Hello,

We sell parts and kits for small robots and model vehicles. Many of our customers want to aim a small camera by remote control, so we need a two-axis servo pan-tilt bracket, delivered assembled and with its servos fitted. We expect to sell 200,000 a year.

The camera is 28 x 28 mm. It is either a bare board 1.6 mm thick or a housed unit up to 8 mm deep, with a thin wire leaving at its lower edge. It weighs up to 50 g, and customers should be able to fit it without tools. As a proof load, the frame must also carry 4.9 N straight down at the middle of the camera's place, standing still.

The camera should turn at least 80 degrees to either side, and look from 50 degrees below the horizontal to 80 above. With the 50 g camera on, both axes should reach 400 degrees per second.

The bracket is fixed from above with four M2 cap screws on a 30 x 26 mm pattern. The free patch on the host is 42 x 38 mm. Without the camera, the bracket may stand no more than 80 mm high at any angle and weigh no more than 45 g.

The host has a 5 V rail good for 2.5 A, and gives 50 Hz servo pulses of 0.5 to 2.4 ms on three-pin headers at 2.54 mm pitch. The headers lie up to 100 mm from the pan axis. Use is indoors and dry: short moves, then long holds.

Our manufacturing partner has presses, a toolroom, machining, sheet-metal work, injection moulding, sample printing and an assembly hall. Its regular suppliers cover castings, springs, fasteners, small motors, cable sets and surface treatment.

Kind regards

# The design

**What the camera asks of the two axes**

I take the camera's centre of mass 5 mm ahead of its seat, about 18 mm from the tilt axis. That gives 0.49 N x 18 mm, or 0.009 N m. The turning head adds about 0.15 N x 8 mm, so tilt needs 0.010 N m. On a level host pan has only the drag of the yoke's foot on the base's ring to overcome. I allow 0.01 N m for that: 2.5 N x 0.3 x 11 mm, rounded up. With the host on its side it needs about 0.65 N x 30 mm = 0.02 N m more, or 0.03 N m in all.

The 45 g limit settles the servo size. Two standard servos of about 40 g each already exceed it. Two 9 g SG90 servos take 18 g, stall at 0.177 N m and run at 600 deg/s unloaded at 4.8 V. I count on a third of stall, 0.06 N m, as a lasting torque. That is six times the tilt load and twice the worst pan load.

**Where the pan servo goes**

The pan servo could stand in the base with the yoke on top. Its lead would then stay still, which is a real gain. But the base would need a housing round the servo, and the yoke a floor above the horn.

I hang the servo upside down in the yoke instead. Its horn is fixed to the base and its case turns. The cradle that holds the servo also joins the two arms, and the base stays a flat plate with a low ring. The price is that both leads turn with the yoke.

**Placing the tilt axis**

The inverted servo's bottom cover, now on top, is 33.7 mm above the host. At 90 degrees of backward lean the tilt servo lies over it, 6.1 mm below its own axis. An axis height of 41 mm leaves just over 1 mm between them.

As the plate leans forward, the tilt servo's lower ear swings back toward the pan servo. With the tilt axis 16.3 mm ahead of the pan axis, it passes the case edge with about 0.6 mm to spare.

**Two arms round the head**

A single arm would be simpler, but under the proof load the tilt output would carry 4.9 N x 12.5 mm = 61 N mm of bending. A second arm with a plain pivot shares the load.

The far arm has a 4.8 mm stub pin, and the camera plate's lug turns on it with a 5.1 mm bore. The lug has 0.8 mm of end play, because halves, horn, servo and plate together may stray by an estimated 0.7 mm.

**A yoke split down the middle**

A one-piece yoke would need mould slides for the features outside its arms. It would also be hard to load: the tilt spline reaches 1.8 mm into the near arm, and there is only 1.6 mm free behind the servo.

I split the yoke on its centre plane. Each half then opens along the tilt axis, which draws the window, horn eye, pivot pin, screw holes and servo slots in one direction. The halves trap the pan servo's ears, and small crush ribs take up the play. Two 2 x 12 screws and 3.2 mm spigots join the halves; the screws reach 6 mm into the near half, points included.

**Horns that stand still**

A cross horn lies in a matching pocket in the base, and a single-arm horn in a rimmed pocket outside the near arm. The pocket walls take the torque, so the small screws only hold the horns in. At stall each cross arm bears about 177 / (4 x 6.3) = 7 N.

The supplier crops both horns. The cropped ends stand free, so a crop 0.5 mm off does no harm. The ring round the pan horn bears only the yoke's foot; the servo case clears it by 1.3 mm.

**Holding two sorts of camera**

Screws would need a tool and a hole pattern that the camera may not have. Two sprung side clips do the job instead. They stand 28.2 mm apart at the root and close to 27.6 mm at 2 mm above the plate, so they wedge a bare board down. Hooks at 9.4 mm latch over a housed camera. Lips 28.2 mm apart stop it above and below.

Each hook must spring out about 1.1 mm to let the camera in. As a plain cantilever from the top of its root chamfer, the strain is 1.5 x 1.55 x 1.1 / 8.7² = 3.4 %; the strip of plate that the clip's slot frees twists as well, which lowers it. Nylon should take that for occasional fitting. Insertion force and repeated use are to be tested.

**Four nylon mouldings**

Bent aluminium would be stiff, but it would need separate camera clips and a pivot bush. At 200,000 a year, injection moulding pays for its tools and forms clips, pockets and pivot in place. PA6 suits the clips, the self-tapping screws and the slow plain pivot.

The base and both yoke halves are straight-pull parts. The camera plate needs more: core blades pass through slots to form the hooks, two lifters draw the servo posts' holes, and a slide forms the lug's eye. Servos, horns and screws are bought.

**Leads that follow the pan**

The servos come with 250 mm leads and three-way sockets that fit the host's headers. They are coiled between the pan servo and the far arm for delivery and undone for use. About 170 mm of each then hangs free from the yoke.

With a header 100 mm from the pan axis and the lead's upper end about 25 mm out and 43 mm up, the longest straight span is √(125² + 43²) = 132 mm. The tilt lead swings round the pivot outside the lug, so its length hardly changes.

**Assembly and service**

1. Screw the cross horn into the base from below.
2. Fit the single-arm horn to the near yoke half, then lay in both centred servos.
3. Close the far half, and drive the two yoke screws and the tilt centre screw.
4. Set the yoke on the base and drive the pan centre screw from below.
5. Bring the camera plate from the front, shift it onto the pivot pin and drive the two ear screws.
6. Dress and coil the two leads.

Either servo can be replaced by reversing these steps. The pan centre screw can be reached only with the bracket off the host.

**Check against the request**

- **Host pattern and patch: met.** Four holes on 30 x 26 mm in a 37 x 33 mm base, against 42 x 38 mm. With the yoke facing forward it overhangs the screws, so they need a short hex key from the side; there is about 20 mm of height for it.
- **Height: met.** 69.6 mm with the plate upright, about 71 mm at the worst lean, against 80 mm.
- **Mass: met by estimate.** 37 g, of which the servos are 18 g; their leads add about 3 g, which makes 40 g against 45 g.
- **Travel: met by the frame, open on the pan servo.** Pan is 90 degrees each way against 80; tilt is 60 down and 90 up against 50 and 80. An 18 degree spline step can put the pan's centre 9 degrees off, so the 0.5 to 2.4 ms pulses must turn it 2 x (80 + 9) = 178 degrees. If samples turn less, the supplier must align the spline.
- **Speed: met by calculation.** 600 x (1 - 0.010 / 0.177) = 566 deg/s on tilt. On pan with the host on its side, 0.03 N m leaves about 500 deg/s, against 400. Lead drag is to be tested.
- **Camera: sizes met.** Grip is to be tested. Two pegs and a notch with a 2.2 mm mouth guide the wire, whose thickness the buyer has yet to give. No wider camera fits.
- **Proof load on the frame: arms met by calculation, tilt servo open, the rest to be tested.** If the 5.8 x 2 mm strip ahead of one arm's window carries half the load and all the tilt torque, it sees (17 + 70) / 11 = 8 MPa, against about 40 MPa at yield for moist PA6. Upright the tilt servo holds 4.9 N x 8.3 mm = 0.041 N m, within its lasting 0.06. At the worst lean it holds 4.9 N x 14.3 mm = 0.070 N m, above the lasting figure, at 0.070 / 0.177 = 40 % of stall. Whether the load must stand at that lean, and how long, is to be asked of the buyer; a long stand needs a stronger tilt servo.
- **Proof load on the pan servo: missed by calculation.** With the plate upright and the shaft alone, 4.9 N x 25 mm = 0.12 N m would be held over about 10 mm inside the servo, or 12 N at each end. Over 6 mm of free shaft that makes 72 N mm where the 1.3 mm brass is flatted to 0.7 mm, or 750 MPa, enough to bend it. So the yoke has a foot under its front, half on each moulding, which meets the base's ring 11 mm ahead of the pan axis. Once it bears the 4.9 N, the shaft keeps 4.9 N x (25 - 11) mm = 69 N mm of tipping, or 430 MPa. At the worst forward lean it keeps 4.9 N x (31 - 11) mm = 98 N mm, or 610 MPa. Brass yields at about 300 MPa, so the yoke also needs a hook behind the pan axis, under a rim on the ring; neither is in the model yet. The foot stands 0.1 mm above the ring, and the servo's end play, an estimated 0.1 mm, lets the loaded yoke sink that far; the spread of the parts may use this up. The foot's drag on the pan, and that it meets the ring before the shaft bends, are to be tested. Until the hook is in and proven, the yoke must be propped under the proof load, and 50 g stays the working limit.
- **Supply: to be tested.** I expect about 1 A per stalled servo, 2 A together, against 2.5 A.
- **Lead reach: met.** 132 mm straight across, 170 mm free; the rest lets the lead pass round the yoke.
- **Indoor, dry use: met without seals.**
- **Volume: suited to moulding.** Tool output is to be confirmed.

Three more points stay open until the buyer answers. The acetal gears can strip if an axis is forced by hand: will a warning in the kit do? The frame has no end stops, so the host must limit the travel: can it, or must the yoke get stops? Nothing clips the leads down, so the user has to dress them: or should the yoke get a clip?

design.py (build123d, millimetres) builds the pieces and their assembly, and ends with product, the parts list, where each made piece names the folder of its shop programs. Its other words: bodies: what moves as one, the first standing still; joints: a tree, each at 0 in the pose drawn; couples: gears, screws, belts and cables; cables: drawn only; order: each copy with the way it comes from, and how far; show: about six seconds of the product at work; stands: false if it is held, hung or bolted down; mounted: what a wall, door or bench holds; yearly: how many are made in a year; spec: the ratings, loads, sizes and flows of such a product; drives: what moves each axis; tools: tool points with their payload. Part 1 of 2:

FILE: design.py
"""Two-axis pan-tilt bracket: four nylon mouldings round two SG90 micro servos."""

import math

from build123d import *


# ---- Pose and travel, degrees
PAN = 27  # yoke turned left of the base's long side
TILT = 13  # plate leaning back from upright
PAN_TRAVEL = (-90, 90)
TILT_TRAVEL = (-60, 90)  # 150 in all, up to the plate lying flat
DRAFT, PIN_DRAFT = 1, 0.6
SHUT_OFF = 3  # deck, clips and slots lean so far, where steel shuts on steel
LEAD_IN = 0.3
MARK_D, MARK_DEEP = 5, 0.1  # ejector marks
LIFTER_W, LIFTER_LAND = 5.5, 1  # the mould's lifters, one beside each servo post

# ---- SG90 servo: origin on the output axis at the case bottom, the motor toward -x
SERVO_L, SERVO_W, SERVO_CORNER = 23, 12.2, 0.8
SERVO_MID = -5.4
SERVO_NOSE = SERVO_MID + SERVO_L / 2
CASE_WALL = 0.8
COVER_TOP, EAR_FOOT, EAR_TOP, CASE_TOP, TURRET_TOP, SPLINE_TOP = 4.8, 15.3, 17.7, 22, 26, 29
EAR_SPAN, EAR_PITCH, EAR_HOLE, EAR_SLIT = 32.4, 27.8, 2.1, 1.2
TURRET_R, BUMP_R = 5.9, 2.9
SPLINE_D, SPLINE_ROOT, SPLINE_TEETH = 4.8, 4.4, 20
CASE_SCREW_GRID = (19.6, 9.2)
CASE_SCREW_D, CASE_SCREW_L, CASE_SCREW_SEAT, CASE_BOSS_R = 1, 18, 0.6, 1.1
LABEL_L, LABEL_H, LABEL_T, LABEL_Z = 18, 13, 0.08, 8.2
LEAD_Z, CORE_D = 2.6, 1.2
CASE_MARK_D, EAR_MARK_PITCH, TOP_MARK_PITCH, TOP_MARK_X = 2.2, 7.4, 5.4, -13.8  # ejector marks on ears and top
# Four spur stages as module, pinion teeth, wheel teeth, profile shift: 261 to 1
STAGES = [(0.2, 9, 47, 0.4), (0.25, 10, 38, 0.4), (0.3, 8, 32, 0.45), (0.4, 7, 23, 0.5)]
WHEEL_Z = [(15.6, 16.6), (16.7, 17.9), (18, 21.1), (21.3, 24.5)]
RATIOS = [wheel / pinion for _, pinion, wheel, _ in STAGES]
CENTRES = [module * (pinion + wheel) / 2 for module, pinion, wheel, _ in STAGES]
PIN_X = -CENTRES[3]
MOTOR_X = PIN_X - CENTRES[0]
PIN_D, POT_SHAFT_D, POT_FLAT, MOTOR_SHAFT_D = 1, 1.3, 0.35, 0.8
GEAR_PLAY, END_PLAY = 0.06, 0.1
DECK_FOOT = EAR_FOOT - 1
PIN_Z, POT_SHAFT_TOP = (DECK_FOOT - 1, TURRET_TOP - 0.5), 23.4
MOTOR_D, MOTOR_FLATS, MOTOR_L, MOTOR_NOSE_D = 10, 8, 12, 3
POT_D, POT_H, POT_LEG_X = 9.6, 4.4, -4.2
BOARD_Z, BOARD_X, BOARD_W = (1.2, 2), (-15.4, 4.8), 8.6
CHIP_X, CHIP_PITCH, CHIP_ROWS, CAPACITOR_X, CAPACITOR_PITCH = -0.9, 1.27, 5, -5.9, 2.6
TAB_PITCH, POT_LEG_PITCH, POLE_SLOT_R = 6, 2, 2.6
STOP_R, STOP_ANGLE, STOP_LUG_R = 4.4, 118, 3.4  # the output turns 100 degrees each way
TURRET_ROOF = TURRET_TOP - 1

# ---- Horns: origin on the axis at the outer face, the hub toward +z
HORN_T, HUB_D, HUB_H = 1.5, 7, 4.3
HORN_RECESS_D, HORN_RECESS, HORN_WEB = 4.6, 0.9, 0.8
HORN_FACE = SPLINE_TOP + HORN_WEB + HORN_RECESS  # above the servo's bottom
HORN_HOLE, HORN_FIRST, HORN_PITCH = 1, 4.3, 2
# Hub and flanks locate each horn, and its cropped ends stand free: the crop may be 0.5 off either way
HORN_REACH, HORN_TIP_R, HORN_CUT = 12.2, 2.1, 12.7  # single arm, its tip cropped square
CROSS_LONG, CROSS_ROOT_W, CROSS_FLANK = 9.1, 5.4, 4  # long arms, cropped to three holes; each flank closes in by 4 degrees
CROSS_SHORT, CROSS_SHORT_W = 8.3, 3.8
HORN_SCREW_AT = HORN_FIRST + HORN_PITCH  # the horn screws cut their threads through the horns' second holes
HORN_PLAY = 0.1  # a side

# ---- Screws as diameter, length
LONG_SCREW, EAR_SCREW, CENTRE_SCREW, HORN_SCREW = (2, 12), (2, 8), (2, 5), (1.4, 4)  # self-tapping
PILOT, CLEARANCE, HEAD_ROOM = 1.6, 2.3, 4.1
SMALL_CLEARANCE, SMALL_HEAD_ROOM = 1.6, 3

# ---- Base: origin on the pan axis at the underside
BASE_L, BASE_W, BASE_T, BASE_CORNER, BASE_MID = 37, 33, 3, 3, -3.7
BASE_HOLES, BASE_HOLE, BASE_SINK_D, BASE_SINK = (30, 26), 2.2, 4, 1.4
RING_D, RING_BORE, RING_TOP = 22.2, 19.8, 10.4
POCKET_WALL = 1.2  # round the cross horn
CENTRE_ACCESS, SMALL_SINK = 5, 1.4

# ---- Yoke: origin on the pan axis at the floor, arm tips toward +x, the seam on y = 0
PAN_SERVO_Z = BASE_T + HORN_FACE
TILT_X, TILT_Z = 16.3, 41
CRADLE_L, CRADLE_SIDE, CRADLE_FOOT, CRADLE_CORNER = 35.4, 9.5, 14.7, 2
CRADLE_FRONT, CRADLE_REAR = SERVO_MID + CRADLE_L / 2, SERVO_MID - CRADLE_L / 2
DECK_Z, LEDGE_Z, ARM_FOOT = 24.2, 23, 27
FOOT_T, FOOT_W, FOOT_GAP = 2, 5, 0.1  # the foot over the base's ring, its width in each half
ARM_OUT, ARM_T = 16.4, 2
ARM_IN = ARM_OUT - ARM_T
ARM_SLOPE, SLOPE_FOOT, ARM_RISE, KNEE_R, ARM_END_R, THROAT_R = 40, 24, 7, 4, 5.2, 1.5
WINDOW_FRONT, WINDOW_REAR, WINDOW_FOOT, WINDOW_TOP, WINDOW_R = 6.5, -8.8, 28.1, 37, 0.8
RIB_PITCH, RIB_T, RIB_FOOT = 14.4, 1.2, 19.4
RIM_WALL, EDGE_R = 0.9, 0.4
SEAT_PLAY = 0.2  # the seat takes the SG90's 23 x 12.2 case and its ears
CRUSH, CRUSH_W, CRUSH_SLOPE = 0.1, 0.6, 10  # ribs that wedge the ears in their slots
CRADLE_WALL, CRADLE_SHELF = 2.5, 2
YOKE_SCREW_PITCH, YOKE_SCREW_Z = 29, 20.9
SPIGOT_D, SPIGOT_H, SPIGOT_PLAY = 3.2, 1.5, 0.2
SPOT_FACE = 0.4
PILOT_DEEP = 7.8
ARM_MARK = (8, 40.6)
PIVOT_D, PIVOT_PLAY = 4.8, 0.3
PIVOT_H = 2.8  # 0.4 of it stays in the lug when a side push brings the servo against the arm
TILT_SERVO_Y = HORN_FACE - ARM_OUT - HORN_T
YOKE_SCREWS = [(SERVO_MID + side * YOKE_SCREW_PITCH / 2, YOKE_SCREW_Z) for side in (-1, 1)]
YOKE_SCREW_Y = CRADLE_SIDE - 2
ARM_HOLES = [(TILT_X - HORN_SCREW_AT - k * 2 * HORN_PITCH, TILT_Z) for k in range(2)]

# ---- Camera plate: origin on the tilt axis, the camera toward +x, the top toward +z
PLATE_BACK, PLATE_T = SERVO_W / 2 + SEAT_PLAY, 2
PLATE_FACE = PLATE_BACK + PLATE_T
PLATE_W, PLATE_TOP, PLATE_CORNER = 34, 28.6, 9
TONGUE_W, TONGUE_TOP, TONGUE_FOOT = 25, 1.1, -8.4
# The seat takes a 28 x 28 camera and no wider one: a bare 1.6 board, or a housed body, which the hooks latch up to 9.4 deep
CAMERA_W, CAMERA_PLAY = 28, 0.2
CAMERA_SEAT = CAMERA_W + CAMERA_PLAY  # between the clips' roots, and between the lips
CLIP_T, CLIP_H, CLIP_W, CLIP_Z = 1.4, 12, 14.2, 11.6
GRIP_GAP, GRIP_H = 27.6, 2  # the clips close in over the board's edges and wedge it down on the plate
CLIP_FOOT, HOOK, HOOK_H, HOOK_LAND, CLIP_TIP = 1, 0.5, 2.6, 0.3, 0.5  # the mouth between the tips is 29.6 wide
SLOT_W, SLOT_L, SLOT_R = 3.8, 15.8, 0.8  # a little longer than the clips, to round their roots
LIP_T, LIP_H, LIP_LAND, LIP_RAMP = 1.6, 2.7, 1.6, 35  # above its land each lip slopes away as a lead-in, in degrees
LIP_PITCH = CAMERA_SEAT + LIP_T
TOP_LIP, LOW_LIP = (0, CLIP_Z + LIP_PITCH / 2, 14.6), (-3.1, CLIP_Z - LIP_PITCH / 2, 7)  # y, z, length
NOTCH_Y, NOTCH_MOUTH, NOTCH_W, NOTCH_H, NOTCH_Z = 7.3, 2.2, 4.4, 1.6, -5.6  # takes the camera's wire
PEG_W, PEG_T, PEG_H, PEG_TIP_R, PEG_Z, PEG_PITCH = 2.5, 1.1, 3.6, 1, -7.1, 5
POST_Y = TILT_SERVO_Y - EAR_FOOT
POST_R, POST_SPREAD = 2.2, 2.3
EAR_LOW, EAR_HIGH = -SERVO_MID - EAR_PITCH / 2, -SERVO_MID + EAR_PITCH / 2
# The ear screws grip only the posts' thickness, some 200 N against 7 N at stall; their points stand out behind
LOW_POST_T, HIGH_POST_T, HIGH_POST_TOP = 3.2, 2, 26
POSTS = [(EAR_LOW, LOW_POST_T, EAR_LOW + POST_SPREAD), (EAR_HIGH, HIGH_POST_T, HIGH_POST_TOP)]  # hole, thickness, top of the root
GUSSET_L, GUSSET_H, GUSSET_T = 4.2, 4.6, 1.8  # behind the lower post, against the driver's thrust
LUG_GAP = 0.8  # end play to the far arm: halves, horn, servo and plate together stray by 0.7 at worst
LUG_T, LUG_R, LUG_ROOT = 1.6, 4.5, 15.5
LUG_IN = ARM_OUT + LUG_GAP
LUG_OUT = LUG_IN + LUG_T
TOP_MARK = (10.5, 23.2)
PLATE_MARKS = [TOP_MARK, *[(side * 6.5, z) for side in (-1, 1) for z in (0, CLIP_Z)]]

# ---- Servo sockets: three ways at 2.54 mm pitch, for 0.64 mm square pins
SOCKET_L, SOCKET_W, SOCKET_T, SOCKET_PITCH = 14, 7.9, 2.6, 2.54
CONTACT_W, CRIMP_X, LATCH_X = 1.7, -1.5, -8.6
SOCKET_AT, SOCKET_DROOP, SOCKET_ROLL, SOCKET_STACK = (-16.4, 19, 43), 28, 22, (-1.6, 0, 2.9)

COIL_X, COIL_Z, COIL_FRONT, COIL_BACK = -12.2, 35.5, 8.4, 12.2
COIL_INNER, COIL_OUTER, COIL_PITCH = 4.6, 10.8, 1.25
PAD_X = 3  # where the cores are soldered to the servo's board

ON_FLOOR = (Align.CENTER, Align.CENTER, Align.MIN)
BEHIND = (Align.MAX, Align.CENTER, Align.CENTER)


def tan(degrees):
    return math.tan(math.radians(degrees))


def polar(radius, degrees):
    return (radius * math.cos(math.radians(degrees)), radius * math.sin(math.radians(degrees)))


def level(z):
    return Plane.XY.offset(z)


def across(y):
    """The x-z plane at y; it faces -y."""
    return Plane.XZ.offset(-y)


def drop(big_r, small_r, reach):
    """Two circles joined by their tangents, the small one toward -x."""
    turn = 90 + math.degrees(math.asin((big_r - small_r) / reach))
    (bx, by), (sx, sy) = polar(big_r, turn), polar(small_r, turn)
    with BuildSketch() as sketch:
        with BuildLine():
            ThreePointArc((bx, -by), (big_r, 0), (bx, by))
            Line((bx, by), (sx - reach, sy))
            ThreePointArc((sx - reach, sy), (-reach - small_r, 0), (sx - reach, -sy))
            Line((sx - reach, -sy), (bx, -by))
        make_face()
    return sketch.sketch


def fin(radius, centre_z, root_low, root_high):
    """A round tip on the plane x = 0, run out by tangents to the plate's back."""

    def touch(root_z, side):
        rise = root_z - centre_z
        x, z = polar(radius, math.degrees(math.atan2(rise, PLATE_BACK) + side * math.acos(radius / math.hypot(PLATE_BACK, rise))))
        return (x, centre_z + z)

    high, low = touch(root_high, 1), touch(root_low, -1)
    with BuildSketch() as sketch:
        with BuildLine():
            Polyline(low, (PLATE_BACK, root_low), (PLATE_BACK, root_high), high)
            ThreePointArc(high, (-radius, centre_z), low)
        make_face()
    return sketch.sketch


def cross(grow, reach):
    """Outline of the cross horn, its long arms along y and cropped at reach."""
    root = CROSS_ROOT_W / 2 + grow
    tip = root - reach * tan(CROSS_FLANK)
    with BuildSketch() as sketch:
        Polygon((root, 0), (tip, reach), (-tip, reach), (-root, 0), (-tip, -reach), (tip, -reach), align=None)
        SlotOverall(2 * (CROSS_SHORT + grow), CROSS_SHORT_W + 2 * grow)
        Circle(HUB_D / 2 + grow)
    return sketch.sketch


def spline(play):
    """The SG90's output spline: 4.8 mm, 20 teeth."""
    step = 180 / SPLINE_TEETH
    with BuildSketch() as sketch:
        Polygon(*[polar(((SPLINE_D, SPLINE_ROOT)[k % 2] + play) / 2, k * step) for k in range(2 * SPLINE_TEETH)], align=None)
    return sketch.sketch


def teeth(module, count, shift, first):
    """A 20 degree involute gear with a tooth at the angle first."""
    pressure, pitch_r = math.radians(20), module * count / 2
    base_r, tip_r, root_r = pitch_r * math.cos(pressure), pitch_r + module * (0.85 + shift), pitch_r - module * (1.2 - shift)
    half = (math.pi / 2 + 2 * shift * math.tan(pressure) - 0.08) / count + math.tan(pressure) - pressure
    start_r = max(base_r, root_r)
    flank = []
    for radius in (start_r, (start_r + tip_r) / 2, tip_r):
        roll = math.acos(base_r / radius)
        flank.append((radius, math.degrees(half - math.tan(roll) + roll)))
    foot, edges = flank[0][1], []
    for k in range(count):
        at = first + k * 360 / count
        up, down = [polar(r, at - a) for r, a in flank], [polar(r, at + a) for r, a in flank[::-1]]
        edges += [Edge.make_three_point_arc(*up), Edge.make_line(up[2], down[0]), Edge.make_three_point_arc(*down)]
        gap = [down[2], polar(root_r, at + foot), polar(root_r, at + 360 / count - foot), polar(start_r, at + 360 / count - foot)]
        edges += [Edge.make_line(a, b) for a, b in zip(gap, gap[1:]) if math.dist(a, b) > 1e-6]
    return Face(Wire(edges))


# ---------------------------------------------------------------- Frame


def cross_pocket():
    """The walls round the cross horn, which take the pan torque; the long arms' pockets are open up to the ring."""
    with BuildPart() as walls:
        with BuildSketch(level(BASE_T)):
            add(cross(HORN_PLAY + POCKET_WALL, RING_D / 2))
            Rectangle(RING_D, CROSS_SHORT_W + 2 * (HORN_PLAY + POCKET_WALL))
            Circle(RING_D / 2 - LEAD_IN, mode=Mode.INTERSECT)
            add(cross(HORN_PLAY, RING_BORE / 2 + HORN_PLAY), mode=Mode.SUBTRACT)
        extrude(amount=HORN_T)
        chamfer(walls.faces().sort_by(Axis.Z)[-1].inner_wires()[0].edges(), LEAD_IN)
    return walls.part


def make_base():
    with BuildPart() as base:
        with BuildSketch():
            with Locations((BASE_MID, 0)):
                RectangleRounded(BASE_L, BASE_W, BASE_CORNER)
        extrude(amount=BASE_T, taper=DRAFT)
        fillet(base.edges().group_by(Axis.Z)[-1], EDGE_R)
        # Ring round the pan horn
        lean, bore_r = (RING_TOP - BASE_T) * tan(DRAFT), RING_BORE / 2
        with BuildSketch(Plane.XZ):
            Polygon((bore_r, BASE_T), (RING_D / 2, BASE_T), (RING_D / 2 - lean, RING_TOP), (bore_r + lean, RING_TOP), align=None)
        revolve(axis=Axis.Z)
        fillet(base.edges().filter_by(GeomType.CIRCLE).sort_by_distance((RING_D / 2, 0, BASE_T))[0], EDGE_R)
        add(cross_pocket())
        # Mounting holes on 30 x 26, for M2 screws
        with Locations((BASE_MID, 0, BASE_T)):
            with GridLocations(*BASE_HOLES, 2, 2):
                CounterBoreHole(BASE_HOLE / 2, BASE_SINK_D / 2, BASE_SINK)
        # Horn screws and centre screw, driven from below
        with Locations(Plane.XY.reverse()):
            Hole(CENTRE_ACCESS / 2, BASE_T)
            with PolarLocations(HORN_SCREW_AT, 4):
                CounterBoreHole(SMALL_CLEARANCE / 2, SMALL_HEAD_ROOM / 2, SMALL_SINK, BASE_T)
    return base.part


def yoke_inside():
    """The inner line of a yoke half as (y, z): deck, flare and arm."""
    flare_top = ARM_FOOT + ARM_T * tan(22.5)
    run = (ARM_IN - flare_top + DECK_Z) / (1 - tan(SHUT_OFF))
    return [(0, DECK_Z), (-run, DECK_Z + run * tan(SHUT_OFF)), (-ARM_IN, flare_top)]


def servo_seat():
    """The room that the SG90's case and ears take in the half on -y."""
    depth, ear_under = SERVO_W / 2 + SEAT_PLAY, PAN_SERVO_Z - EAR_TOP
    spread = 2 * depth * tan(DRAFT)
    slot_l, slot_h = EAR_SPAN + SEAT_PLAY + spread, EAR_TOP - EAR_FOOT + SEAT_PLAY + spread
    slot_z = PAN_SERVO_Z - (EAR_FOOT + EAR_TOP + SEAT_PLAY) / 2
    with BuildPart() as seat:
        with BuildSketch(across(0)):
            with Locations((SERVO_MID, CRADLE_FOOT - 0.5)):
                Rectangle(SERVO_L + SEAT_PLAY + spread, DECK_Z - CRADLE_FOOT + 2, align=(Align.CENTER, Align.MIN))
        extrude(amount=depth, taper=DRAFT)
        with BuildSketch(across(0)):
            with Locations((SERVO_MID, slot_z)):
                Rectangle(slot_l, slot_h)
        extrude(amount=(SERVO_W + SEAT_PLAY) / 2, taper=DRAFT)
        with BuildSketch(across(0)):
            with Locations((SERVO_MID, slot_z)):
                Rectangle(slot_l, slot_h + 2 * LEAD_IN)
        extrude(amount=2 * LEAD_IN, taper=35)
        # A ramp in each slot's floor, which the ear's edge crushes as the halves close
        for x in (SERVO_MID - EAR_PITCH / 2, SERVO_MID + EAR_PITCH / 2):
            with BuildSketch(Plane.YZ.offset(x)):
                with Locations(Pos(-SERVO_W / 2, ear_under + CRUSH) * Rot(0, 0, -CRUSH_SLOPE)):
                    Rectangle(SERVO_W / 2, 1, align=(Align.CENTER, Align.MAX))
            extrude(amount=CRUSH_W / 2, both=True, mode=Mode.SUBTRACT)
        # Relief that keeps the side wall even
        with BuildSketch(across(-depth)):
            with Locations((SERVO_MID, CRADLE_FOOT + CRADLE_SHELF)):
                RectangleRounded(SERVO_L - 1, LEDGE_Z - CRADLE_FOOT - CRADLE_SHELF - 0.5, 0.8, align=(Align.CENTER, Align.MIN))
        extrude(amount=CRADLE_SIDE - CRADLE_WALL - depth, taper=DRAFT)
    return seat.part


def yoke_half():
    """What both halves share, built on -y: half a cradle, the flare and the windowed arm."""
    crown = polar(ARM_END_R, 90 + ARM_RISE)
    crown = (TILT_X + crown[0], TILT_Z + crown[1])
    knee_x = (crown[1] - SLOPE_FOOT + CRADLE_REAR * tan(ARM_SLOPE) - crown[0] * tan(ARM_RISE)) / (tan(ARM_SLOPE) - tan(ARM_RISE))
    knee = (knee_x, SLOPE_FOOT + (knee_x - CRADLE_REAR) * tan(ARM_SLOPE))
    chin = TILT_Z - ARM_END_R
    ledge = ARM_OUT - (ARM_FOOT - LEDGE_Z)
    top = TILT_Z + 2 * ARM_END_R
    with BuildPart() as half:
        with BuildSketch(across(0)) as side:
            with BuildLine():
                Polyline(crown, knee, (CRADLE_REAR, SLOPE_FOOT), (CRADLE_REAR, CRADLE_FOOT), (CRADLE_FRONT, CRADLE_FOOT), (CRADLE_FRONT, chin), (TILT_X, chin))
                ThreePointArc((TILT_X, chin), (TILT_X + ARM_END_R, TILT_Z), crown)
            make_face()
            fillet(side.vertices().group_by(Axis.Y)[0], CRADLE_CORNER)
            fillet(side.vertices().sort_by_distance((*knee, 0))[0], KNEE_R)
            fillet(side.vertices().sort_by_distance((CRADLE_FRONT, chin, 0))[0], THROAT_R)
        extrude(amount=ARM_OUT + 1, taper=DRAFT)
        with BuildSketch(Plane.YZ):
            Polygon((0, 0), *yoke_inside(), (-ARM_IN, top), (-ARM_OUT, top), (-ARM_OUT, ARM_FOOT), (-ledge, LEDGE_Z + 0.1), (-CRADLE_SIDE, LEDGE_Z), (-CRADLE_SIDE, 0), align=None)
        extrude(amount=CRADLE_L, both=True, mode=Mode.INTERSECT)
        # Window
        with BuildSketch(across(-ARM_IN)) as window:
            Polygon((WINDOW_REAR, WINDOW_FOOT), (WINDOW_FRONT, WINDOW_FOOT), (WINDOW_FRONT, WINDOW_TOP), (WINDOW_REAR + (WINDOW_TOP - WINDOW_FOOT) / tan(ARM_SLOPE), WINDOW_TOP), align=None)
            fillet(window.vertices(), WINDOW_R)
        extrude(amount=ARM_T, taper=-DRAFT, mode=Mode.SUBTRACT)
        # Round the outer edges of arm and cradle
        faces = half.faces().filter_by(Plane.XZ)
        arm_edges = [e for e in faces.sort_by(Axis.Y)[0].edges() if e.center().Z > ARM_FOOT + 0.1]
        cradle_edges = [e for f in faces if abs(f.center().Y + CRADLE_SIDE) < 0.01 for e in f.edges() if e.center().Z < LEDGE_Z - 0.1]
        fillet(arm_edges, EDGE_R)
        fillet(cradle_edges, EDGE_R)
        # Two ribs under the ledge
        for x in (SERVO_MID - RIB_PITCH / 2, SERVO_MID + RIB_PITCH / 2):
            with BuildSketch(Plane.YZ.offset(x)):
                Polygon((-CRADLE_SIDE, RIB_FOOT), (-CRADLE_SIDE, LEDGE_Z + 0.5), (-ledge, LEDGE_Z + 0.5), (-ledge, LEDGE_Z + 0.1), align=None)
            extrude(amount=RIB_T / 2, both=True)
        # Foot that slides on the base's ring and takes tipping off the pan servo's shaft; its draft lifts both ends like a ski's
        with BuildSketch(across(0)):
            with Locations(((RING_D + RING_BORE) / 4, RING_TOP + FOOT_GAP)):
                Rectangle(FOOT_T, CRADLE_FOOT + 1 - RING_TOP - FOOT_GAP, align=(Align.CENTER, Align.MIN))
        extrude(amount=FOOT_W, taper=DRAFT)
        add(servo_seat(), mode=Mode.SUBTRACT)
    return half.part


def make_horn_yoke():
    blank = yoke_half()
    pocket_r, tip_r = HUB_D / 2 + HORN_PLAY, HORN_TIP_R + HORN_PLAY
    with BuildPart() as yoke:
        add(blank)
        # Rim of the pocket that takes the tilt torque
        with BuildSketch(across(-ARM_OUT)):
            with Locations((TILT_X, TILT_Z)):
                add(drop(pocket_r + RIM_WALL, tip_r + RIM_WALL, HORN_REACH))
                add(drop(pocket_r, tip_r, HORN_REACH), mode=Mode.SUBTRACT)
        extrude(amount=HORN_T)
        rim = yoke.faces().sort_by(Axis.Y)[0]
        chamfer(rim.inner_wires()[0].edges(), LEAD_IN)
        fillet(yoke.faces().sort_by(Axis.Y)[0].outer_wire().edges(), 0.2)
        # Eye for the horn's hub, and two holes for its screw
        with BuildSketch(across(-ARM_IN)):
            with Locations((TILT_X, TILT_Z)):
                Circle(pocket_r)
            with Locations(*ARM_HOLES):
                Circle(SMALL_CLEARANCE / 2)
        extrude(amount=ARM_T, mode=Mode.SUBTRACT)
        with BuildSketch(across(-ARM_IN)):
            with Locations(*ARM_HOLES):
                Circle(SMALL_HEAD_ROOM / 2)
        extrude(amount=SPOT_FACE, mode=Mode.SUBTRACT)
        # Spigots that set the halves to each other, with the screws' pilot holes
        with BuildSketch(across(0)):
            with Locations(*YOKE_SCREWS):
                Circle(SPIGOT_D / 2)
        extrude(amount=-SPIGOT_H)
        chamfer(yoke.edges().group_by(Axis.Y)[-1], LEAD_IN)
        with BuildSketch(across(SPIGOT_H)):
            with Locations(*YOKE_SCREWS):
                Circle(PILOT / 2 + SPIGOT_H * tan(DRAFT))
        extrude(amount=SPIGOT_H + PILOT_DEEP, taper=PIN_DRAFT, mode=Mode.SUBTRACT)
    return yoke.part


def make_pivot_yoke():
    blank = mirror(yoke_half(), about=Plane.XZ)
    with BuildPart() as yoke:
        add(blank)
        # Stub pin for the camera plate's lug
        with BuildSketch(across(ARM_OUT)):
            with Locations((TILT_X, TILT_Z)):
                Circle(PIVOT_D / 2)
        extrude(amount=-PIVOT_H)
        chamfer(yoke.edges().group_by(Axis.Y)[-1], LEAD_IN)
        with BuildSketch(across(ARM_IN)):
            with Locations(ARM_MARK):
                Circle(MARK_D / 2)
        extrude(amount=-MARK_DEEP, mode=Mode.SUBTRACT)
        # Spigot seats, screw holes and counterbores
        for diameter, start, depth in ((SPIGOT_D + SPIGOT_PLAY, 0, SPIGOT_H + 0.2), (CLEARANCE, 0, YOKE_SCREW_Y), (HEAD_ROOM, YOKE_SCREW_Y, CRADLE_SIDE - YOKE_SCREW_Y)):
            with BuildSketch(across(start)):
                with Locations(*YOKE_SCREWS):
                    Circle(diameter / 2)
            extrude(amount=-depth, mode=Mode.SUBTRACT)
    return yoke.part


def clip_inside():
    """The inner line of the clip on +y as (x, y): root, the knee over the board's edge, and the throat under the hook."""
    throat = GRIP_GAP / 2 - (CLIP_H - HOOK_H - GRIP_H) * tan(SHUT_OFF)
    return [(PLATE_FACE, CAMERA_SEAT / 2), (PLATE_FACE + GRIP_H, GRIP_GAP / 2), (PLATE_FACE + CLIP_H - HOOK_H, throat)]


def clip_blade():
    """The room behind the hook on +y, from the slot in the plate's back up to the hook's underside."""
    inside = clip_inside()
    under, outer = inside[-1][0], CAMERA_SEAT / 2 + PLATE_T * tan(SHUT_OFF)
    with BuildPart() as blade:
        with BuildSketch(Plane.YZ.offset(PLATE_BACK)):
            with Locations((outer - SLOT_W / 2, CLIP_Z)):
                RectangleRounded(SLOT_W, SLOT_L, SLOT_R)
        extrude(amount=under - PLATE_BACK, taper=SHUT_OFF)
        with BuildSketch():
            Polygon(*inside, (under, outer), (PLATE_FACE, outer), align=None)
        extrude(amount=PLATE_TOP, dir=(0, 0, 1), mode=Mode.SUBTRACT)
    return blade.part


def clip():
    """The clip on +y. It springs by its own bending and by the twist of the strip that its slot frees."""
    inside = clip_inside()
    (under, throat), tip, root = inside[-1], PLATE_FACE + CLIP_H, CAMERA_SEAT / 2 + CLIP_T
    back = root - (CLIP_H - CLIP_FOOT) * tan(DRAFT)
    with BuildPart() as part:
        with BuildSketch():
            Polygon(
                *inside, (under, throat - HOOK), (under + HOOK_LAND, throat - HOOK + HOOK_LAND * tan(SHUT_OFF)), (tip, back - CLIP_TIP), (tip, back),
                (PLATE_FACE + CLIP_FOOT, root), (PLATE_FACE, root + CLIP_FOOT), align=None,
            )
        extrude(amount=PLATE_TOP, dir=(0, 0, 1))
        with BuildSketch(Plane.YZ.offset(PLATE_FACE)):
            with Locations((root, CLIP_Z)):
                Rectangle(PLATE_W, CLIP_W)
        extrude(amount=CLIP_H, taper=DRAFT, mode=Mode.INTERSECT)
    return part.part


def lips():
    """The two lips that stop the camera above and below."""
    with BuildPart() as part:
        with BuildSketch(Plane.YZ.offset(PLATE_FACE)):
            for y, z, length in (TOP_LIP, LOW_LIP):
                with Locations((y, z)):
                    RectangleRounded(length, LIP_T, 0.5)
        extrude(amount=LIP_H, taper=DRAFT)
        fillet(part.edges().group_by(Axis.X)[-1], 0.3)
        with BuildSketch(Plane.YZ.offset(PLATE_FACE + LIP_LAND)):
            with Locations((0, CLIP_Z)):
                Rectangle(PLATE_W, CAMERA_SEAT)
        extrude(amount=LIP_H, taper=-LIP_RAMP, mode=Mode.SUBTRACT)
    return part.part


def pegs():
    """The two round-tipped pegs beside the wire's notch."""
    with BuildPart() as part:
        with BuildSketch(Plane.YZ.offset(PLATE_FACE)):
            with Locations((NOTCH_Y, PEG_Z)):
                with GridLocations(PEG_PITCH, 0, 2, 1):
                    Rectangle(PEG_W, PEG_T)
        extrude(amount=PEG_H, taper=DRAFT)
        fillet(part.edges().group_by(Axis.X)[-1].filter_by(Axis.Z), PEG_TIP_R)
        fillet([e for e in part.edges() if e.center().X > PLATE_FACE + 0.1 and abs(e.center().Z - PEG_Z) > 0.1], 0.3)
    return part.part


def make_camera_plate():
    wide, narrow = PLATE_W / 2, TONGUE_W / 2
    side_clip, blade = clip(), clip_blade()
    with BuildPart() as plate:
        with BuildSketch(Plane.YZ.offset(PLATE_BACK)) as outline:
            Polygon(
                (-wide, PLATE_TOP), (-wide, TONGUE_TOP), (-narrow, TONGUE_TOP), (-narrow, TONGUE_FOOT), (narrow, TONGUE_FOOT), (narrow, TONGUE_TOP),
                (LUG_OUT, TONGUE_TOP), (LUG_OUT, LUG_ROOT), (wide, LUG_ROOT + PLATE_T), (wide, PLATE_TOP), align=None,
            )
            fillet(outline.vertices().group_by(Axis.Y)[-1], PLATE_CORNER)
            fillet(outline.vertices().group_by(Axis.Y)[0], 1)
        extrude(amount=PLATE_T, taper=DRAFT)
        fillet(plate.edges().group_by(Axis.X)[-1], EDGE_R)
        with BuildSketch(Plane.YZ.offset(PLATE_BACK)):
            with Locations(*PLATE_MARKS):
                Circle(MARK_D / 2)
        extrude(amount=MARK_DEEP, mode=Mode.SUBTRACT)
        # The upper lifter lies a little low, so that it doesn't drag, and leaves a pad
        with BuildSketch(Plane.YZ.offset(PLATE_BACK)):
            with Locations((POST_Y, EAR_HIGH - POST_SPREAD - LIFTER_LAND)):
                Rectangle(LIFTER_W, HIGH_POST_TOP - EAR_HIGH + POST_SPREAD + 2 * LIFTER_LAND, align=(Align.MAX, Align.MIN))
        extrude(amount=-MARK_DEEP)
        # Keyhole notch for the camera's wire
        with BuildSketch(Plane.YZ.offset(PLATE_BACK)):
            with Locations((NOTCH_Y, NOTCH_Z)):
                SlotOverall(NOTCH_W, NOTCH_H)
                Rectangle(NOTCH_MOUTH, NOTCH_Z - TONGUE_FOOT + 1, align=(Align.CENTER, Align.MAX))
        extrude(amount=PLATE_T, mode=Mode.SUBTRACT)
        add([lips(), pegs()])
        # Side clips, with the slots through which their hooks are moulded
        add([side_clip, mirror(side_clip, about=Plane.XZ, mode=Mode.PRIVATE)])
        add([blade, mirror(blade, about=Plane.XZ, mode=Mode.PRIVATE)], mode=Mode.SUBTRACT)
        add([post(*sizes) for sizes in POSTS])
        add([heel(), gusset()])
        add(lug())
    return plate.part


def post_back(thickness):
    """The drafted face of a post, looking toward the servo's ear."""
    return Plane((0, POST_Y + thickness, 0), z_dir=(tan(DRAFT), -1, 0))


def post(hole_z, thickness, root_top):
    """A post for one of the SG90's ears: flat on the ear's side, drafted on the other."""
    with BuildPart() as part:
        with BuildSketch(across(POST_Y)):
            add(fin(POST_R, hole_z, hole_z - POST_SPREAD, root_top))
            with Locations((0, hole_z)):
                Circle(PILOT / 2, mode=Mode.SUBTRACT)
        extrude(amount=-2 * thickness)
        split(bisect_by=post_back(thickness), keep=Keep.TOP)
    return part.part


def heel():
    """Carries the lower post's root on over the tongue's end, so that all of it is joined to the plate"""
    foot, depth = EAR_LOW - POST_SPREAD, LOW_POST_T + PLATE_BACK * tan(DRAFT)
    with BuildPart() as part:
        with BuildSketch(Plane.YZ.offset(PLATE_BACK)):
            with Locations((POST_Y, foot)):
                Rectangle(depth, 2 * POST_SPREAD, align=(Align.MIN, Align.MIN))
        extrude(amount=PLATE_T, taper=DRAFT)
        with BuildSketch(across(POST_Y)):
            Polygon((PLATE_BACK, foot), (PLATE_FACE, TONGUE_FOOT + 2 * EDGE_R), (PLATE_BACK, TONGUE_FOOT + 2 * EDGE_R), align=None)
        extrude(amount=depth, dir=(0, 1, 0), mode=Mode.INTERSECT)
    return part.part


def gusset():
    """A rib from the lower post's back along the tongue; it ends clear of the screw's point."""
    back = POST_Y + LOW_POST_T
    with BuildPart() as part:
        with BuildSketch(Plane.YZ.offset(PLATE_BACK)):
            with Locations((POST_Y + LOW_POST_T / 2, (TONGUE_FOOT + EAR_LOW + POST_SPREAD) / 2)):
                Rectangle(LOW_POST_T + GUSSET_L, GUSSET_T, align=(Align.MIN, Align.CENTER))
        extrude(amount=-GUSSET_H, taper=DRAFT)
        with BuildSketch():
            Polygon((PLATE_BACK, POST_Y), (PLATE_BACK, back + GUSSET_L), (PLATE_BACK - GUSSET_H, back), (PLATE_BACK - GUSSET_H, POST_Y), align=None)
        extrude(amount=PLATE_TOP, both=True, mode=Mode.INTERSECT)
    return part.part


def lug():
    """The eyed lug that turns on the far arm's pin."""
    with BuildPart() as part:
        with BuildSketch(across(LUG_OUT)):
            add(fin(LUG_R, 0, TONGUE_TOP, LUG_ROOT))
            Circle((PIVOT_D + PIVOT_PLAY) / 2, mode=Mode.SUBTRACT)
        extrude(amount=2 * LUG_T)
        split(bisect_by=Plane((0, LUG_IN, 0), z_dir=(tan(DRAFT), 1, 0)), keep=Keep.TOP)
    return part.part


# ---------------------------------------------------------------- Horns and screws, bought


def horn(outline, holes):
    with BuildPart() as part:
        with BuildSketch():
            add(outline)
            with Locations(*holes):
                Circle(HORN_HOLE / 2, mode=Mode.SUBTRACT)
        extrude(amount=HORN_T)
        Cylinder(HUB_D / 2, HUB_H, align=ON_FLOOR)
        Cylinder(HORN_RECESS_D / 2, HORN_RECESS, align=ON_FLOOR, mode=Mode.SUBTRACT)
        Cylinder(CLEARANCE / 2, HUB_H, align=ON_FLOOR, mode=Mode.SUBTRACT)
        with BuildSketch(level(HORN_RECESS + HORN_WEB)):
            add(spline(0.02))
        extrude(amount=HUB_H, mode=Mode.SUBTRACT)
    return part.part


def make_pan_horn():
    return horn(cross(0, CROSS_LONG), [polar(HORN_FIRST + k * HORN_PITCH, arm * 90) for arm in range(4) for k in range(2 + arm % 2)])


def make_tilt_horn():
    with BuildSketch() as arm:
        add(drop(HUB_D / 2, HORN_TIP_R, HORN_REACH))
        Rectangle(2 * HORN_CUT, 2 * HUB_D, mode=Mode.INTERSECT)
    return horn(arm.sketch, [(-HORN_FIRST - k * HORN_PITCH, 0) for k in range(4)])


def make_screw(d, length):
    """Pan-head self-tapping screw with a cross recess."""
    head_r, head_h = 0.95 * d, 0.83 * d
    with BuildPart() as screw:
        with BuildSketch(Plane.XZ):
            with BuildLine():
                Polyline((0.65 * d, head_h), (0, head_h), (0, -length), (0.1 * d, -length), (d / 2, 0.8 * d - length), (d / 2, 0), (head_r, 0), (head_r, 0.48 * d))
                TangentArc((head_r, 0.48 * d), (0.65 * d, head_h), tangent=(0, 1))
            make_face()
        revolve(axis=Axis.Z)
        for plane in (Plane.XZ, Plane.YZ):
            with BuildSketch(plane):
                Polygon((-0.55 * d, head_h), (-0.15 * d, 0.3 * d), (0.15 * d, 0.3 * d), (0.55 * d, head_h), align=None)
            extrude(amount=0.12 * d, both=True, mode=Mode.SUBTRACT)
    return screw.part


# ---------------------------------------------------------------- The parts of one bought SG90 servo

CASE_SCREWS = [(SERVO_MID + i * CASE_SCREW_GRID[0] / 2, j * CASE_SCREW_GRID[1] / 2) for i in (-1, 1) for j in (-1, 1)]


def case_outline(inset=0):
    with BuildSketch() as sketch:
        with Locations((SERVO_MID, 0)):
            RectangleRounded(SERVO_L - 2 * inset, SERVO_W - 2 * inset, SERVO_CORNER)
        if inset:
            with Locations(*CASE_SCREWS):
                Circle(CASE_BOSS_R, mode=Mode.SUBTRACT)
    return sketch.sketch.faces().sort_by(SortBy.AREA)[-1]


def motor_outline(grow=0):
    with BuildSketch() as sketch:
        Circle(MOTOR_D / 2 + grow)
        Rectangle(MOTOR_FLATS + 2 * grow, 2 * MOTOR_D, mode=Mode.INTERSECT)
    return sketch.sketch


def make_servo_cover():
    with BuildPart() as cover:
        extrude(case_outline(), amount=COVER_TOP, dir=(0, 0, 1))
        fillet(cover.edges().group_by(Axis.Z)[0], 0.4)
        with BuildSketch(level(CASE_WALL)):
            add(case_outline(CASE_WALL))
        extrude(amount=COVER_TOP, mode=Mode.SUBTRACT)
        with BuildSketch(level(BOARD_Z[0])):
            with Locations((sum(BOARD_X) / 2, 0)):
                Rectangle(BOARD_X[1] - BOARD_X[0] + 0.1, 2 * BOARD_W / 3)
            with Locations((MOTOR_X, 0)):
                add(motor_outline(0.03))
        extrude(amount=COVER_TOP, mode=Mode.SUBTRACT)
        # Ledges under the board, and the lead's way out
        with Locations((MOTOR_X, 0, CASE_WALL), (0, 0, CASE_WALL)):
            Box(1, SERVO_W - CASE_WALL, BOARD_Z[0] - CASE_WALL, align=ON_FLOOR)
        with Locations((SERVO_NOSE, 0, LEAD_Z)):
            Box(3 * CASE_WALL, 3 * CORE_D + 0.6, CORE_D + 0.4, mode=Mode.SUBTRACT)
        with Locations(*CASE_SCREWS):
            Cylinder(CASE_SCREW_D / 2 + 0.05, COVER_TOP, align=ON_FLOOR, mode=Mode.SUBTRACT)
            Cylinder(CASE_SCREW_D + 0.05, CASE_SCREW_SEAT, align=ON_FLOOR, mode=Mode.SUBTRACT)
    return cover.part


def make_servo_middle():
    with BuildPart() as case:
        with BuildSketch(level(COVER_TOP)):
            add(case_outline())
        extrude(amount=EAR_FOOT - COVER_TOP)
        # Pockets for motor and potentiometer, with a wall between them
        with BuildSketch(level(COVER_TOP)):
            add(case_outline(CASE_WALL))
            with Locations((PIN_X + CASE_WALL, 0)):
                Rectangle(SERVO_L, SERVO_W, align=(Align.MIN, Align.CENTER), mode=Mode.INTERSECT)
            with Locations((MOTOR_X, 0)):
                add(motor_outline(0.01))
        extrude(amount=DECK_FOOT - COVER_TOP, mode=Mode.SUBTRACT)
        with Locations((PIN_X, 0, EAR_FOOT)):
            Cylinder(1.2, WHEEL_Z[0][0] - END_PLAY - EAR_FOOT, align=ON_FLOOR)
        for x, diameter, foot in ((PIN_X, PIN_D, PIN_Z[0]), (0, POT_SHAFT_D + GEAR_PLAY, DECK_FOOT), (MOTOR_X, MOTOR_NOSE_D, DECK_FOOT)):
            with Locations((x, 0, foot)):
                Cylinder(diameter / 2, EAR_FOOT, align=ON_FLOOR, mode=Mode.SUBTRACT)
        with Locations(*CASE_SCREWS):
            Cylinder(CASE_SCREW_D / 2 + 0.05, EAR_FOOT, align=ON_FLOOR, mode=Mode.SUBTRACT)
    return case.part


def make_servo_top():
    with BuildPart() as case:
        with BuildSketch(level(EAR_FOOT)):
            add(case_outline())
        extrude(amount=CASE_TOP - EAR_FOOT)
        fillet(case.edges().group_by(Axis.Z)[-1], 0.3)
        with BuildSketch(level(EAR_FOOT)):
            with Locations((SERVO_MID, 0)):
                RectangleRounded(EAR_SPAN, SERVO_W, SERVO_CORNER)
                with GridLocations(EAR_PITCH, 0, 2, 1):
                    Circle(EAR_HOLE / 2, mode=Mode.SUBTRACT)
                with GridLocations(EAR_SPAN, 0, 2, 1):
                    Rectangle(EAR_SPAN - EAR_PITCH, EAR_SLIT, mode=Mode.SUBTRACT)
        extrude(amount=EAR_TOP - EAR_FOOT)
        with BuildSketch(level(CASE_TOP - CASE_WALL)):
            Circle(TURRET_R - 0.05)
            with Locations((PIN_X, 0)):
                Circle(BUMP_R)
        extrude(amount=TURRET_TOP - CASE_TOP + CASE_WALL)
        fillet(case.edges().group_by(Axis.Z)[-1], 0.3)
        # Ejector marks
        with BuildSketch(level(EAR_TOP)):
            with Locations((SERVO_MID, 0)):
                with GridLocations(EAR_PITCH, EAR_MARK_PITCH, 2, 2):
                    Circle(CASE_MARK_D / 2)
        with BuildSketch(level(CASE_TOP)):
            with Locations((TOP_MARK_X, 0)):
                with GridLocations(0, TOP_MARK_PITCH, 1, 2):
                    Circle(CASE_MARK_D / 2)
        extrude(amount=-MARK_DEEP, mode=Mode.SUBTRACT)
        # Gear room
        with BuildSketch(level(EAR_FOOT)):
            add(case_outline(CASE_WALL))
        extrude(amount=CASE_TOP - CASE_WALL - EAR_FOOT, mode=Mode.SUBTRACT)
        with BuildSketch(level(EAR_FOOT)):
            Circle(TURRET_R - CASE_WALL)
            with Locations((PIN_X, 0)):
                Circle(BUMP_R - CASE_WALL + 0.05)
        extrude(amount=TURRET_ROOF - EAR_FOOT, mode=Mode.SUBTRACT)
        # Pin seat, output bush, and the two stops for the output gear's lug
        with BuildSketch(level(TURRET_ROOF)):
            with Locations((PIN_X, 0)):
                Circle(1.1)
            with PolarLocations(STOP_R, 2, start_angle=STOP_ANGLE, angular_range=360 - 2 * STOP_ANGLE, endpoint=True):
                Rectangle(1.8, 1)
        extrude(amount=WHEEL_Z[3][1] + END_PLAY - TURRET_ROOF)
        with Locations((PIN_X, 0, 0)):
            Cylinder(PIN_D / 2, PIN_Z[1], align=ON_FLOOR, mode=Mode.SUBTRACT)
        Cylinder((SPLINE_D + 0.2 + GEAR_PLAY) / 2, SPLINE_TOP, align=ON_FLOOR, mode=Mode.SUBTRACT)
        with Locations(*CASE_SCREWS):
            Cylinder(CASE_SCREW_D / 2, CASE_SCREW_SEAT + CASE_SCREW_L + 1, align=ON_FLOOR, mode=Mode.SUBTRACT)
    return case.part


def make_servo_screw():
    with BuildPart() as screw:
        Cylinder(CASE_SCREW_D, CASE_SCREW_SEAT, align=ON_FLOOR)
        fillet(screw.edges().group_by(Axis.Z)[-1], 0.3)
        Cylinder(CASE_SCREW_D / 2, CASE_SCREW_L, align=(Align.CENTER, Align.CENTER, Align.MAX))
        with Locations((0, 0, CASE_SCREW_SEAT)):
            Box(1.2, 0.25, 0.6, mode=Mode.SUBTRACT)
            Box(0.25, 1.2, 0.6, mode=Mode.SUBTRACT)
    return screw.part


def make_servo_label():
    with BuildPart() as label:
        with BuildSketch():
            RectangleRounded(LABEL_L, LABEL_H, 0.5)
        extrude(amount=LABEL_T)
    return label.part


def make_servo_motor():
    """Flat-sided can, magnets, end bell and solder tabs as one solid."""
    foot = DECK_FOOT - MOTOR_L
    with BuildPart() as motor:
        with BuildSketch(level(foot)):
            add(motor_outline())
        extrude(amount=MOTOR_L)
        with Locations((0, 0, DECK_FOOT)):
            Cylinder(MOTOR_NOSE_D / 2, EAR_FOOT - DECK_FOOT, align=ON_FLOOR)
        with Locations((0, 0, BOARD_Z[1])):
            with GridLocations(0, TAB_PITCH, 1, 2):
                Box(1.5, 0.4, foot - BOARD_Z[1], align=ON_FLOOR)
        with Locations((0, 0, foot + 1.5)):
            Cylinder(3.4, MOTOR_L - 2.2, align=ON_FLOOR, mode=Mode.SUBTRACT)
        with Locations((0, 0, foot + 0.4)):
            Cylinder((MOTOR_SHAFT_D + GEAR_PLAY) / 2, EAR_FOOT, align=ON_FLOOR, mode=Mode.SUBTRACT)
    return motor.part


def make_servo_rotor():
    """Three-pole armature, commutator and shaft as one solid."""
    foot = DECK_FOOT - MOTOR_L
    with BuildPart() as rotor:
        with BuildSketch(level(foot + 4.5)):
            Circle(3.2)
            with PolarLocations(POLE_SLOT_R, 3):
                Rectangle(2, 0.9, mode=Mode.SUBTRACT)
        extrude(amount=5.5)
        with Locations((0, 0, foot + 1.6)):
            Cylinder(1, MOTOR_L - 2.4, align=ON_FLOOR)
        with Locations((0, 0, foot + 0.5)):
            Cylinder(MOTOR_SHAFT_D / 2, WHEEL_Z[0][1] - foot - 0.5, align=ON_FLOOR)
    return rotor.part


def pinion_teeth(stage):
    module, count, _, shift = STAGES[stage]
    return teeth(module, count, shift, 180 if stage == 2 else 0)


def wheel_teeth(stage):
    module, _, count, shift = STAGES[stage]
    return teeth(module, count, -shift, (0 if stage == 2 else 180) + 180 / count)

def make_servo_pinion():
    with BuildPart() as pinion:
        with BuildSketch(level(EAR_FOOT + END_PLAY)):
            add(pinion_teeth(0))
            Circle(MOTOR_SHAFT_D / 2, mode=Mode.SUBTRACT)
        extrude(amount=WHEEL_Z[0][1] - EAR_FOOT - END_PLAY)
    return pinion.part


def make_servo_gear(stage):
    """Compound gear: the wheel of this stage under the pinion of the next."""
    foot, top = WHEEL_Z[stage]
    with BuildPart() as gear:
        with BuildSketch(level(foot)):
            add(wheel_teeth(stage))
        extrude(amount=top - foot)
        with BuildSketch(level(top)):
            add(pinion_teeth(stage + 1))
        extrude(amount=WHEEL_Z[stage + 1][1] - top)
        Cylinder(((POT_SHAFT_D if stage == 1 else PIN_D) + GEAR_PLAY) / 2, SPLINE_TOP, align=ON_FLOOR, mode=Mode.SUBTRACT)
    return gear.part


def make_servo_output():
    """Last wheel, stop lug, journal and spline in one."""
    foot, top = WHEEL_Z[3]
    hub_foot = WHEEL_Z[2][1] + END_PLAY
    with BuildPart() as gear:
        with BuildSketch(level(foot)):
            add(wheel_teeth(3))
        extrude(amount=top - foot)
        for diameter, low, high in ((2.6, hub_foot, foot), (SPLINE_D + 1.4, top, TURRET_ROOF - END_PLAY), (SPLINE_D + 0.2, top, TURRET_TOP + 0.2)):
            with Locations((0, 0, low)):
                Cylinder(diameter / 2, high - low, align=ON_FLOOR)
        with Locations((STOP_LUG_R, 0, top)):
            Box(1.2, 1.2, TURRET_ROOF - END_PLAY - top, align=ON_FLOOR)
        with BuildSketch(level(TURRET_TOP)):
            add(spline(0))
        extrude(amount=SPLINE_TOP - TURRET_TOP)
        with BuildSketch(level(SPLINE_TOP)):
            Circle(PILOT / 2)
        extrude(amount=POT_SHAFT_TOP + 0.6 - SPLINE_TOP, mode=Mode.SUBTRACT)
        with BuildSketch(level(hub_foot)):
            add(pot_key())
        extrude(amount=POT_SHAFT_TOP - hub_foot, mode=Mode.SUBTRACT)
    return gear.part


def pot_key():
    with BuildSketch() as sketch:
        Circle(POT_SHAFT_D / 2)
        Rectangle(POT_SHAFT_D, 2 * POT_FLAT, mode=Mode.INTERSECT)
    return sketch.sketch


def make_servo_pin():
    with BuildPart() as pin:
        with Locations((0, 0, PIN_Z[0])):
            Cylinder(PIN_D / 2, PIN_Z[1] - PIN_Z[0], align=ON_FLOOR)
        chamfer(pin.edges().filter_by(GeomType.CIRCLE), 0.1)
    return pin.part


def make_servo_pot():
    """5 kilohm potentiometer, its three legs down to the board."""
    foot = DECK_FOOT - POT_H
    with BuildPart() as pot:
        with BuildSketch(level(foot)):
            Rectangle(POT_D, POT_D)
            Circle(POT_D / 2 + 0.2, mode=Mode.INTERSECT)
        extrude(amount=POT_H)
        with Locations((POT_LEG_X, 0, BOARD_Z[1])):
            with GridLocations(0, POT_LEG_PITCH, 1, 3):
                Box(0.3, 0.8, foot - BOARD_Z[1], align=ON_FLOOR)
        with Locations((0, 0, foot + 1)):
            Cylinder(3.6, 1.6, align=ON_FLOOR, mode=Mode.SUBTRACT)
            Cylinder((POT_SHAFT_D + GEAR_PLAY) / 2, POT_H, align=ON_FLOOR, mode=Mode.SUBTRACT)
    return pot.part


def make_servo_wiper():
    """The potentiometer's wiper and shaft, with flats for the output gear."""
    foot, shoulder = DECK_FOOT - POT_H + 1 + END_PLAY, WHEEL_Z[2][1] + END_PLAY
    with BuildPart() as wiper:
        with Locations((0, 0, foot)):
            Cylinder(3.3, 1.4, align=ON_FLOOR)
            Cylinder(POT_SHAFT_D / 2, shoulder - foot, align=ON_FLOOR)
        with BuildSketch(level(shoulder)):
            add(pot_key())
        extrude(amount=POT_SHAFT_TOP - shoulder)
    return wiper.part


def make_servo_board():
    """Control board with its eight-legged driver chip and capacitors; the lead is soldered on ahead of the chip."""
    low, high = BOARD_Z
    with BuildPart() as board:
        with BuildSketch(level(low)):
            with Locations((sum(BOARD_X) / 2, 0)):
                Rectangle(BOARD_X[1] - BOARD_X[0], BOARD_W)
            with Locations(*CASE_SCREWS):
                Circle(CASE_BOSS_R + 0.3, mode=Mode.SUBTRACT)
        extrude(amount=high - low)
        with Locations((CHIP_X, 0, high)):
            Box(4.9, 3.9, 1.5, align=ON_FLOOR)
            with GridLocations(CHIP_PITCH, CHIP_ROWS, 4, 2):
                Box(0.4, 1.1, 0.5, align=ON_FLOOR)
        with Locations((CAPACITOR_X, 0, high)):
            with GridLocations(0, CAPACITOR_PITCH, 1, 3):
                Box(1.25, 2, 1, align=ON_FLOOR)
    return board.part


def make_socket():
    """Three-way servo socket; the lead enters at the origin, the pins from -x."""
    with BuildPart() as socket:
        Box(SOCKET_L, SOCKET_W, SOCKET_T, align=BEHIND)
        chamfer(socket.edges().filter_by(Axis.X).group_by(Axis.Z)[0], 0.6)  # polarising corners
        with GridLocations(0, SOCKET_PITCH, 1, 3):
            Box(SOCKET_L, 1.1, 1.1, align=BEHIND, mode=Mode.SUBTRACT)
            Box(SOCKET_L - 1, CONTACT_W, CONTACT_W, align=BEHIND, mode=Mode.SUBTRACT)
            with Locations((LATCH_X, 0, SOCKET_T / 2)):
                Box(2.4, CONTACT_W, 1.2, mode=Mode.SUBTRACT)
    return socket.part


def make_contact():
    """Crimp contact, with the tang that latches in the socket's window."""
    with BuildPart() as contact:
        with Locations((CRIMP_X, 0, 0)):
            Box(SOCKET_L - 1 + CRIMP_X, CONTACT_W, CONTACT_W, align=BEHIND)
        with Locations((LATCH_X, 0, CONTACT_W / 2)):
            Box(2.4, 1, 0.3, align=ON_FLOOR)
        with Locations((-SOCKET_L / 2, 0, 0)):
            Box(SOCKET_L, 0.64, 0.64, align=BEHIND, mode=Mode.SUBTRACT)
    return contact.part


# ---------------------------------------------------------------- Places

YOKE = Rot(0, 0, PAN)
HEAD = YOKE * Pos(TILT_X, 0, TILT_Z) * Rot(0, -TILT, 0)
PAN_SERVO = YOKE * Pos(0, 0, PAN_SERVO_Z) * Rot(180, 0, 0)
TILT_SERVO = HEAD * Plane((0, TILT_SERVO_Y, 0), x_dir=(0, 0, -1), z_dir=(0, -1, 0)).location
SERVOS = (PAN_SERVO, TILT_SERVO)
OUTPUT_TURNS = (PAN, 360 / SPLINE_TEETH - TILT)  # each output from the middle of its travel
TRAIN = {"motor": (MOTOR_X, 0), "first gear": (PIN_X, 1), "second gear": (0, 2), "third gear": (PIN_X, 3), "output": (0, 4)}
FROM_NEAR, FROM_FAR, FROM_BELOW = Rot(90, 0, 0), Rot(-90, 0, 0), Rot(180, 0, 0)
SOCKETS = [YOKE * Pos(SOCKET_AT) * Rot(0, -SOCKET_DROOP, 0) * Rot(-SOCKET_ROLL, 0, 0) * Pos(shift) for shift in ((0, 0, 0), SOCKET_STACK)]


def in_train(shaft):
    """The places of one shaft of the gear train in both servos, each turned into mesh."""
    x, stage = TRAIN[shaft]
    ratio = math.prod(-r for r in RATIOS[stage:])
    return [servo * Pos(x, 0, 0) * Rot(0, 0, turn * ratio % 360) for servo, turn in zip(SERVOS, OUTPUT_TURNS)]


def point(place, *xyz):
    return [round(v, 3) for v in (place * Pos(*xyz)).position]


def way(place, *xyz):
    return [round(v, 5) for v in (place * Pos(*xyz)).position - place.position]


if __name__ == "__main__":
    cover, middle, top, case_screw, label = make_servo_cover(), make_servo_middle(), make_servo_top(), make_servo_screw(), make_servo_label()
    motor, rotor, pinion, pin, output = make_servo_motor(), make_servo_rotor(), make_servo_pinion(), make_servo_pin(), make_servo_output()
    first, second, third = (make_servo_gear(stage) for stage in range(3))
    pot, wiper, board, socket, contact = make_servo_pot(), make_servo_wiper(), make_servo_board(), make_socket(), make_contact()
    yoke_screw, ear_screw, centre_screw, horn_screw = (make_screw(*size) for size in (LONG_SCREW, EAR_SCREW, CENTRE_SCREW, HORN_SCREW))
    label_places = [Pos(SERVO_MID, side * SERVO_W / 2, LABEL_Z) * Rot(-90 * side, 0, 0) for side in (-1, 1)]
    assembly = Compound(children=[
        Location() * make_base(),  # Base-1
        YOKE * make_horn_yoke(),  # Horn-side yoke-1
        YOKE * make_pivot_yoke(),  # Pivot-side yoke-1
        HEAD * make_camera_plate(),  # Camera plate-1
        Pos(0, 0, BASE_T) * make_pan_horn(),  # Pan horn-1
        YOKE * Pos(TILT_X, -ARM_OUT - HORN_T, TILT_Z) * FROM_FAR * make_tilt_horn(),  # Tilt horn-1
        *[YOKE * Pos(x, YOKE_SCREW_Y, z) * FROM_FAR * yoke_screw for x, z in YOKE_SCREWS],  # Yoke screw
        *[HEAD * Pos(0, TILT_SERVO_Y - EAR_TOP, z) * FROM_NEAR * ear_screw for z in (EAR_LOW, EAR_HIGH)],  # Ear screw
        # Each horn is drawn onto its spline by a centre screw
        *[place * Pos(0, 0, SPLINE_TOP + HORN_WEB) * centre_screw for place in in_train("output")],  # Centre screw
        *[Pos(*polar(HORN_SCREW_AT, arm * 90), SMALL_SINK) * FROM_BELOW * horn_screw for arm in range(4)],  # Horn screw
        YOKE * Pos(ARM_HOLES[0][0], -ARM_IN - SPOT_FACE, TILT_Z) * FROM_FAR * horn_screw,  # Horn screw-5
        *[servo * top for servo in SERVOS],  # Servo top case
        *[servo * middle for servo in SERVOS],  # Servo middle case
        *[servo * cover for servo in SERVOS],  # Servo bottom cover
        *[servo * Pos(x, y, CASE_SCREW_SEAT) * FROM_BELOW * case_screw for servo in SERVOS for x, y in CASE_SCREWS],  # Servo case screw
        *[servo * place * label for servo in SERVOS for place in label_places],  # Servo label
        *[servo * Pos(MOTOR_X, 0, 0) * motor for servo in SERVOS],  # Servo motor
        *[place * rotor for place in in_train("motor")],  # Servo motor rotor
        *[place * pinion for place in in_train("motor")],  # Servo motor pinion
        *[place * first for place in in_train("first gear")],  # Servo first gear
        *[place * second for place in in_train("second gear")],  # Servo second gear
        *[place * third for place in in_train("third gear")],  # Servo third gear
        *[place * output for place in in_train("output")],  # Servo output gear
        *[servo * Pos(PIN_X, 0, 0) * pin for servo in SERVOS],  # Servo gear pin
        *[servo * pot for servo in SERVOS],  # Servo potentiometer
        *[place * wiper for place in in_train("output")],  # Servo potentiometer shaft
        *[servo * board for servo in SERVOS],  # Servo board
        *[place * socket for place in SOCKETS],  # Servo socket
        *[place * Pos(0, k * SOCKET_PITCH, 0) * contact for place in SOCKETS for k in (-1, 0, 1)],  # Socket contact
    ])

# ---------------------------------------------------------------- Product

SG90 = "SG90 micro servo 4.8 to 6 V, 0.177 N m, 261:1 gearbox, potentiometer"
JR_SOCKET = "servo lead socket, 3 ways at 2.54 mm, 3 A"
BLUE, CLEAR_BLUE, WHITE = "#0c50c8 plastic", "#0050ff clear", "white plastic"
SERVO_PARTS = {  # finish, material, grams
    "Servo top case": (CLEAR_BLUE, "PC", 1.05),
    "Servo middle case": (BLUE, "PC", 1.3),
    "Servo bottom cover": (BLUE, "PC", 0.55),
    "Servo case screw": ("nickel", "cold-heading steel C10C", 0.12),
    "Servo label": ("black plastic", "PET", 0.02),
    "Servo motor": ("zinc steel", "steel DC01", 2),
    "Servo motor rotor": ("copper", "copper", 1.2),
    "Servo motor pinion": (WHITE, "acetal (POM)", 0.01),
    "Servo first gear": (WHITE, "acetal (POM)", 0.12),
    "Servo second gear": (WHITE, "acetal (POM)", 0.15),
    "Servo third gear": (WHITE, "acetal (POM)", 0.22),
    "Servo output gear": (WHITE, "acetal (POM)", 0.38),
    "Servo gear pin": ("steel", "bearing steel 100Cr6", 0.07),
    "Servo potentiometer": ("#7fd060 plastic", "PBT-GF30", 0.55),
    "Servo potentiometer shaft": ("brass", "brass C360", 0.38),
    "Servo board": ("#14703c plastic", "FR4", 0.5),
}


def servo_copies(n, *parts):
    each = {"Servo case screw": 4, "Servo label": 2, "Socket contact": 3}
    return [f"{part}-{(n - 1) * each.get(part, 1) + k + 1}" for part in parts for k in range(each.get(part, 1))]


CASE = ("Servo top case", "Servo middle case", "Servo bottom cover", "Servo case screw", "Servo label", "Servo motor", "Servo gear pin", "Servo potentiometer", "Servo board")
PLUG = ("Servo socket", "Socket contact")
OUTPUT = ("Servo output gear", "Servo potentiometer shaft")
